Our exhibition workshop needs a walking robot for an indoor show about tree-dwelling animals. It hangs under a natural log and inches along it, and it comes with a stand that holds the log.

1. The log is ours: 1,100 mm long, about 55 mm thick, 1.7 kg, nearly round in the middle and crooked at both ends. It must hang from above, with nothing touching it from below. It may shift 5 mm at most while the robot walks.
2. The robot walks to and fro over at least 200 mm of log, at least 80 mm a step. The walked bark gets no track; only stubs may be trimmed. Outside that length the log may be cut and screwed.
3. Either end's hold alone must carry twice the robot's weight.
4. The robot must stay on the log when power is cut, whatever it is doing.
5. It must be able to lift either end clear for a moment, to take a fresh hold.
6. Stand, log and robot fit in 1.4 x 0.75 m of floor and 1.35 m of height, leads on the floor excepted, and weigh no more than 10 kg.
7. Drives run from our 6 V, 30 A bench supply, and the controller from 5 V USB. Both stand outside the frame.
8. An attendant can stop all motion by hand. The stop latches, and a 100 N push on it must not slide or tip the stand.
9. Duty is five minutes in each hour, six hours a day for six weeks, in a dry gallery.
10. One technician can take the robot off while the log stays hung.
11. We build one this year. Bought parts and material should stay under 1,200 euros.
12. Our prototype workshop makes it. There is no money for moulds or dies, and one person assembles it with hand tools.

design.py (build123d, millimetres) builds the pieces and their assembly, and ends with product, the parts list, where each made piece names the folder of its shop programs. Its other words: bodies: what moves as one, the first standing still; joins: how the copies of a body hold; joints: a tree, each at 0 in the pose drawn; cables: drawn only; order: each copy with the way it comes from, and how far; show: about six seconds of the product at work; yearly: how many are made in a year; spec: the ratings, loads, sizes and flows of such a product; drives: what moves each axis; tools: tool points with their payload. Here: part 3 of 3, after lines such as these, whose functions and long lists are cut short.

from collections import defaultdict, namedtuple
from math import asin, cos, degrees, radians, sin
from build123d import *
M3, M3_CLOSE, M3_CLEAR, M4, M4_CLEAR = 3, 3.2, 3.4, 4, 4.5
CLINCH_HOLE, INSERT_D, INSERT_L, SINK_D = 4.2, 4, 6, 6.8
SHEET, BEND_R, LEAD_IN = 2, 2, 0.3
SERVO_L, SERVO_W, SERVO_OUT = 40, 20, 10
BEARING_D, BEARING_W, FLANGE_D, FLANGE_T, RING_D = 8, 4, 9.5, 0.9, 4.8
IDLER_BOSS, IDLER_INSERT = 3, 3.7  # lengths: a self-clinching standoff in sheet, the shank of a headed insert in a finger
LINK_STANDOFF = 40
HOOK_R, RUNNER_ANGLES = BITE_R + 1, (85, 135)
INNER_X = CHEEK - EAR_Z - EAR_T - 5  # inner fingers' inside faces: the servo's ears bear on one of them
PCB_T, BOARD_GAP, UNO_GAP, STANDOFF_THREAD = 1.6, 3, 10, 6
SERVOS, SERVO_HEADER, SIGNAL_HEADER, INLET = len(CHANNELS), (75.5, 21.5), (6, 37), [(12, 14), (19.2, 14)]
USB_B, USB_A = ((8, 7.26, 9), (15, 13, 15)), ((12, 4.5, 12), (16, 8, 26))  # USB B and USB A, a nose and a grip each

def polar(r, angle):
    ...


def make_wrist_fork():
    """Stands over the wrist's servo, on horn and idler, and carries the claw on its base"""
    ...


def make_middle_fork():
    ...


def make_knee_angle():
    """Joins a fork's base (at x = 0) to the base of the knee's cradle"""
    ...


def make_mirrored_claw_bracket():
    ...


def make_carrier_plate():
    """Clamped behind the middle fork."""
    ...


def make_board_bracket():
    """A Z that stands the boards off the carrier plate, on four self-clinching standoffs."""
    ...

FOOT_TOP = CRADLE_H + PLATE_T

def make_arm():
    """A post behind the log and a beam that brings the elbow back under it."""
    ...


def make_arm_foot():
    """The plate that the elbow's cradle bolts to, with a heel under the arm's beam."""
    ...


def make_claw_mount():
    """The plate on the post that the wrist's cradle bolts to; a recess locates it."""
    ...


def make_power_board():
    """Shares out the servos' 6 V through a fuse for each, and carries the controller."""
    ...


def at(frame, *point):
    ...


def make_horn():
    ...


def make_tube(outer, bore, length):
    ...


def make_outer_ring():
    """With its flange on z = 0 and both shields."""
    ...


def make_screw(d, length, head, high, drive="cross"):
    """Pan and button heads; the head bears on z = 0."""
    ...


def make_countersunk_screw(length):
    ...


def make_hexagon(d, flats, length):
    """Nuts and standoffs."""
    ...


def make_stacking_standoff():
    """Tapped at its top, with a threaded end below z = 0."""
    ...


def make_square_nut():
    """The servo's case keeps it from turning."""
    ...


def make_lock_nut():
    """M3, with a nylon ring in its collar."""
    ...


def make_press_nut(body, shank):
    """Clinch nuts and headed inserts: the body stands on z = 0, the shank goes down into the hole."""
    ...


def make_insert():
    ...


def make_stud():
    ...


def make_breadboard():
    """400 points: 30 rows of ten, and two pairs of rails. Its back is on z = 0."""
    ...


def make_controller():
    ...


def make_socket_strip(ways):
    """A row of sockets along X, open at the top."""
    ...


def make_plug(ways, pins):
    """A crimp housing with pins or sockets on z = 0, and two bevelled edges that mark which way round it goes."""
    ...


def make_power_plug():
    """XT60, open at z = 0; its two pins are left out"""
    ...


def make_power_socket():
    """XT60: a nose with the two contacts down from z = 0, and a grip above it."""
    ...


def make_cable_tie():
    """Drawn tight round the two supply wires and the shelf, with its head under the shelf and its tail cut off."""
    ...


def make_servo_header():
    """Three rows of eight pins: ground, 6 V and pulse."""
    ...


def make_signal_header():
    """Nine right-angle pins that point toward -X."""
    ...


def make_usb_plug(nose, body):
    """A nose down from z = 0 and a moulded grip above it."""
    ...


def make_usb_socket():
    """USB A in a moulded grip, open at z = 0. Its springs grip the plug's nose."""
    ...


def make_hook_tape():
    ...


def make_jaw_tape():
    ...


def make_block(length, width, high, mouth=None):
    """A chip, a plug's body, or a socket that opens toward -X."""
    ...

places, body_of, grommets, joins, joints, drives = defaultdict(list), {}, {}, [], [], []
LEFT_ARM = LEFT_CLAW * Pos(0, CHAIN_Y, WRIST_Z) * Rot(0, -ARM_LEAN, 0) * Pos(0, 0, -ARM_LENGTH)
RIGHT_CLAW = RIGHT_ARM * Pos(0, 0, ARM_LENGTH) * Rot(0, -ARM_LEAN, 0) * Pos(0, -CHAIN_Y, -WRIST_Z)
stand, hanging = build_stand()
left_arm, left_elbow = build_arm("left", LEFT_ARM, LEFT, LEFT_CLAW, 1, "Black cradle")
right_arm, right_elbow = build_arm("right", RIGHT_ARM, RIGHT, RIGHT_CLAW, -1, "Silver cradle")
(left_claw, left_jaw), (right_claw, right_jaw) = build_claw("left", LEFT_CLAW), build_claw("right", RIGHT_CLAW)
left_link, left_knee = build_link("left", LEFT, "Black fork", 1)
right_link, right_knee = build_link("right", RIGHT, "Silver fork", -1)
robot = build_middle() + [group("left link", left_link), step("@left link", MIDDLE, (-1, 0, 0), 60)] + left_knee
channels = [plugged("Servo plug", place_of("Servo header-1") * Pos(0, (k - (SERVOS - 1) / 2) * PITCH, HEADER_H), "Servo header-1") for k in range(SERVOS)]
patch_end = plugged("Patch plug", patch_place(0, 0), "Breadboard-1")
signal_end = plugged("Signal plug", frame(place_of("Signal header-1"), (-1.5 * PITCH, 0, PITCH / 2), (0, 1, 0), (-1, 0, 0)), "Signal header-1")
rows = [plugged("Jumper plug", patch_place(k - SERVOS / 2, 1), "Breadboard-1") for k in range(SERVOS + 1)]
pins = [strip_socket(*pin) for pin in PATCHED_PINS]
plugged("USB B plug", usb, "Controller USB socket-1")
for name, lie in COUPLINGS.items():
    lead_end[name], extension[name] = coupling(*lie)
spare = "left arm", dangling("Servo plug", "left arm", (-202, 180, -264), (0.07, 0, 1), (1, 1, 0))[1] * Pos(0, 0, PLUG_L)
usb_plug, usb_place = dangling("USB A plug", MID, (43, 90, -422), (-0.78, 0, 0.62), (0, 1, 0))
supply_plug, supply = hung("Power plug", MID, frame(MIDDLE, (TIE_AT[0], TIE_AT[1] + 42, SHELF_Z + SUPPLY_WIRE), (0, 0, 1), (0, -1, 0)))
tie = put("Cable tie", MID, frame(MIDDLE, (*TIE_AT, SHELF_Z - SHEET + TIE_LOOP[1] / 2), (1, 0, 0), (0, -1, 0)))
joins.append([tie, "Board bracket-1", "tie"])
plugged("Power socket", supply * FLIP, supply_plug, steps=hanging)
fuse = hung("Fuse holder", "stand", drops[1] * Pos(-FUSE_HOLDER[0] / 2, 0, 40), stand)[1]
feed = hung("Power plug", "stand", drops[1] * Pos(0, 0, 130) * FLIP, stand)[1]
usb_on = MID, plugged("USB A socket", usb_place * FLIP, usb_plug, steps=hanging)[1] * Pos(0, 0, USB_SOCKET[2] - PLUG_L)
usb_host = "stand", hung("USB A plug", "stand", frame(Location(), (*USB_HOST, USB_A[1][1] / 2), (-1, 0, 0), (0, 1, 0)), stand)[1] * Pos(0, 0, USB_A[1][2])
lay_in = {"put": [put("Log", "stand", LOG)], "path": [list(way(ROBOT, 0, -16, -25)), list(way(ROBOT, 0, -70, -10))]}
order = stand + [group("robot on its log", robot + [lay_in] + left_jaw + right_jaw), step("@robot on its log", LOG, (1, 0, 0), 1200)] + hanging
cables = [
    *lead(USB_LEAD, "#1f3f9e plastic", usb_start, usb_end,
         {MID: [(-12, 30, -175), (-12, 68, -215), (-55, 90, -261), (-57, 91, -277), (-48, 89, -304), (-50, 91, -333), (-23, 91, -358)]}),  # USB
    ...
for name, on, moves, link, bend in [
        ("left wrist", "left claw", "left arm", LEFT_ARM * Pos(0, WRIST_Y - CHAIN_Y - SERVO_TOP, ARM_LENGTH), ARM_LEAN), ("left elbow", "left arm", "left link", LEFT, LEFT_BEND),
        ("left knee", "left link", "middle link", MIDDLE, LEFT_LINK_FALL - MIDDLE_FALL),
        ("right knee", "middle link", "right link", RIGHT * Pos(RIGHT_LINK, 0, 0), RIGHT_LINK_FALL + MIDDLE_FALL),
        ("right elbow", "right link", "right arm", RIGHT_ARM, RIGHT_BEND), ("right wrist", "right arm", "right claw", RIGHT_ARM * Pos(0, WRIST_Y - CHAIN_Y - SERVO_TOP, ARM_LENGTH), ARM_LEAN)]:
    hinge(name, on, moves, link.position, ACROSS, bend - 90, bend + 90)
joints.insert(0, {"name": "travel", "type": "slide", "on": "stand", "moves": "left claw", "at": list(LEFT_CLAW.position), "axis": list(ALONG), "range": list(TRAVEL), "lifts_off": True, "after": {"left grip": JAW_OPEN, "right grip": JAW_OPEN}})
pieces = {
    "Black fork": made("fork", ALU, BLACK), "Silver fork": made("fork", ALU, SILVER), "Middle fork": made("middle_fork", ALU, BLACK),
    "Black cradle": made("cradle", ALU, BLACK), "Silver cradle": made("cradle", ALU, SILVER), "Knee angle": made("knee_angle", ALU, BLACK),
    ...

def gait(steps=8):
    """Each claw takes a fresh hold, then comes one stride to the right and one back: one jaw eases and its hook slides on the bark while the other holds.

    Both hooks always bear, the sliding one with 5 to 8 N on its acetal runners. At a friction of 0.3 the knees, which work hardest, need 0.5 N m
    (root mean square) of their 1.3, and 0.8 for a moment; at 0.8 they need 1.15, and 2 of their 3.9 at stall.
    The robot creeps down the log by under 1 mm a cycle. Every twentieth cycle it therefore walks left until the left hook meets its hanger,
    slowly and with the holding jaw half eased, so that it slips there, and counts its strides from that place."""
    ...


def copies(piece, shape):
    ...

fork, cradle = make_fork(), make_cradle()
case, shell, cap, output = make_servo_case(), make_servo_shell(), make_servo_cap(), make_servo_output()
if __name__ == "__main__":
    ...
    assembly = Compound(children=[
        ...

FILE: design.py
        *copies("Mirrored claw bracket", make_mirrored_claw_bracket()),  # Mirrored claw bracket
        *copies("Wrist fork", make_wrist_fork()),  # Wrist fork
        *copies("Arm", make_arm()),  # Arm
        *copies("Arm foot", make_arm_foot()),  # Arm foot
        *copies("Claw mount", make_claw_mount()),  # Claw mount
        *copies("Black cradle", cradle),  # Black cradle
        *copies("Silver cradle", cradle),  # Silver cradle
        *copies("Black fork", fork),  # Black fork
        *copies("Silver fork", fork),  # Silver fork
        *copies("Middle fork", make_middle_fork()),  # Middle fork
        *copies("Knee angle", make_knee_angle()),  # Knee angle
        *copies("Carrier plate", make_carrier_plate()),  # Carrier plate
        *copies("Board bracket", make_board_bracket()),  # Board bracket
        *copies("Power board", make_power_board()),  # Power board
        *copies("Servo case", case),  # Servo case
        *copies("Servo shell", shell),  # Servo shell
        *copies("Servo cap", cap),  # Servo cap
        *copies("Servo output", output),  # Servo output
        *copies("Body servo case", case),  # Body servo case
        *copies("Body servo shell", shell),  # Body servo shell
        *copies("Body servo cap", cap),  # Body servo cap
        *copies("Body servo output", output),  # Body servo output
        *copies("Wrist servo case", case),  # Wrist servo case
        *copies("Wrist servo shell", shell),  # Wrist servo shell
        *copies("Wrist servo cap", cap),  # Wrist servo cap
        *copies("Wrist servo output", output),  # Wrist servo output
        *copies("Horn", make_horn()),  # Horn
        *copies("Idler outer ring", make_outer_ring()),  # Idler outer ring
        *copies("Idler inner ring", make_tube(RING_D, M3, BEARING_W)),  # Idler inner ring
        *copies("Idler boss", make_tube(CLINCH_HOLE, M3, IDLER_BOSS)),  # Idler boss
        *copies("Breadboard", make_breadboard()),  # Breadboard
        *copies("Controller", make_controller()),  # Controller
        *copies("Controller USB socket", make_block(16, 12, 11, (9, 7.96, 7.22))),  # Controller USB socket
        *copies("Controller jack", make_block(13.2, 9, 11, (9, 6, 6))),  # Controller jack
        *copies("Controller chip", make_block(35, 10, 7)),  # Controller chip
        *copies("Controller strip 6", make_socket_strip(6)),  # Controller strip 6

        *copies("Controller strip 8", make_socket_strip(8)),  # Controller strip 8
        *copies("Controller strip 10", make_socket_strip(10)),  # Controller strip 10
        *copies("Servo header", make_servo_header()),  # Servo header
        *copies("Signal header", make_signal_header()),  # Signal header
        *copies("Servo plug", make_plug(3, False)),  # Servo plug
        *copies("Extension plug", make_plug(3, True)),  # Extension plug
        *copies("Jumper plug", make_plug(1, True)),  # Jumper plug
        *copies("Patch plug", make_plug(SERVOS + 1, True)),  # Patch plug
        *copies("Signal plug", make_plug(SERVOS + 1, False)),  # Signal plug
        *copies("Power plug", make_power_plug()),  # Power plug
        *copies("Power socket", make_power_socket()),  # Power socket
        *copies("Cable tie", make_cable_tie()),  # Cable tie
        *copies("USB B plug", make_usb_plug(*USB_B)),  # USB B plug
        *copies("USB A plug", make_usb_plug(*USB_A)),  # USB A plug
        *copies("USB A socket", make_usb_socket()),  # USB A socket
        *copies("Hook tape", make_hook_tape()),  # Hook tape
        *copies("Jaw tape", make_jaw_tape()),  # Jaw tape
        *copies("Link standoff", make_hexagon(M3, 5.5, LINK_STANDOFF)),  # Link standoff
        *copies("Board standoff", make_hexagon(M3, 5, UNO_GAP)),  # Board standoff
        *copies("Stacking standoff", make_stacking_standoff()),  # Stacking standoff
        *copies("Clinch standoff", make_tube(CLINCH_HOLE, M3, SHEET + BOARD_GAP)),  # Clinch standoff
        *copies("Screw M3x5", make_screw(M3, 5, 5.6, 2.4)),  # Screw M3x5
        *copies("Screw M3x6", make_screw(M3, 6, 5.6, 2.4)),  # Screw M3x6
        *copies("Screw M3x8", make_screw(M3, 8, 5.6, 2.4)),  # Screw M3x8
        *copies("Screw M3x10", make_screw(M3, 10, 5.6, 2.4)),  # Screw M3x10
        *copies("Hook tie", make_screw(M3, 55, 5.6, 2.4)),  # Hook tie
        *copies("Bracket tie", make_screw(M3, 60, 5.6, 2.4)),  # Bracket tie
        *copies("Jaw tie", make_screw(M3, 60, 5.6, 2.4)),  # Jaw tie
        *copies("Ear screw", make_screw(M4, 8, 7.6, 2.2, "socket")),  # Ear screw
        *copies("Countersunk screw", make_countersunk_screw(10)),  # Countersunk screw
        *copies("Nut M3", make_hexagon(M3, 5.5, 2.4)),  # Nut M3
        *copies("Lock nut", make_lock_nut()),  # Lock nut
        *copies("Ear nut", make_square_nut()),  # Ear nut
        *copies("Clinch nut", make_press_nut(1.5, 0.9)),  # Clinch nut
        *copies("Headed insert", make_press_nut(1, IDLER_INSERT)),  # Headed insert
        *copies("Stud", make_stud()),  # Stud
        *copies("Insert", make_insert()),  # Insert
    ])

product = {
    "name": "Branch-hanging inchworm robot on a log",
    "yearly": 1,
    "pieces": pieces,
    "bodies": {body: [n for n, b in body_of.items() if b == body] for body in dict.fromkeys(body_of.values())},
    "joins": joins,
    "joints": joints,
    # Held straight out from one claw, the robot asks 4.1 N m of that wrist, 2.6 of the elbow and 1.9 of the knee; as it stands, 1.8, 1.6 and 1.3.
    # The holding jaw then needs 1.2 N m as it stands and reaches its stall at full stride, so a claw is lifted only briefly and drawn in. In the gait both hooks bear.
    "drives": drives,  # such servos are sold by their stall torque alone; a third of it is taken as rated
    # 6 V, 30 A from a bench supply, for 28.4 A with all eight servos stalled: XT60 inlet beside the front right post, 30 A fuse, stop button, two 2.5 mm2 silicone wires
    # over the floor with slack for the whole travel, XT60 on the robot, then surge diode and 1,080 uF on the power board. They lose 1 V at that current, and 0.2 in the gait.
    # Each XT60 has 6 V at its square side and ground at its bevelled side.
    # Wires and plugs bear the supply's whole 30 A; the fuse is for a battery or a stronger supply. Each channel's resettable fuse holds its servo's stall current.
    # 5 V, 0.5 A from USB, by an extension lead over the floor with slack for the whole travel: the controller only. The two rails share their ground through the patch lead.
    # Each servo (stalled: grip 2.2 A, elbow and knee 3.5, wrist 5) holds its own driver and potentiometer, and takes pulse, 6 V and ground by three 0.33 mm2 cores and 5 A pins from one channel:
    # 1 left grip, 2 left knee, 3 left wrist, 4 left elbow, 5 right elbow, 6 right wrist, 7 right grip (these through extension leads), 8 right knee.
    # The eight pulses go from A0 and D2 to D8 by jumpers to the breadboard, and by the patch lead to the power board, where each has 220 ohm in series and 10 k to ground.
    # The stop button latches and cuts all drives; the robot then hangs on both hooks, whose lips keep it on the log with the jaws open or shut.
    # There is no brake, fan or other sensor.
    "cables": cables,
    "order": order,
    "tools": [{"on": "Hook servo finger-2", "at": list(at(RIGHT_CLAW, -INNER_X, *polar(HOOK_R, 110))), "payload_kg": 0}],  # it carries nothing but itself
    "show": gait(),
    "spec": {"grams": 8900,
             "volts": 6, "watts": 30,  # at the hardest moment of a stride
             "loads": [{"on": "Arm foot-1", "newtons": 29, "way": [0, 0, -1], "at": list(at(LEFT_ARM, SERVO_OUT, 0, FOOT_TOP))}]},  # one arm and its claw hold twice the robot's weight
}
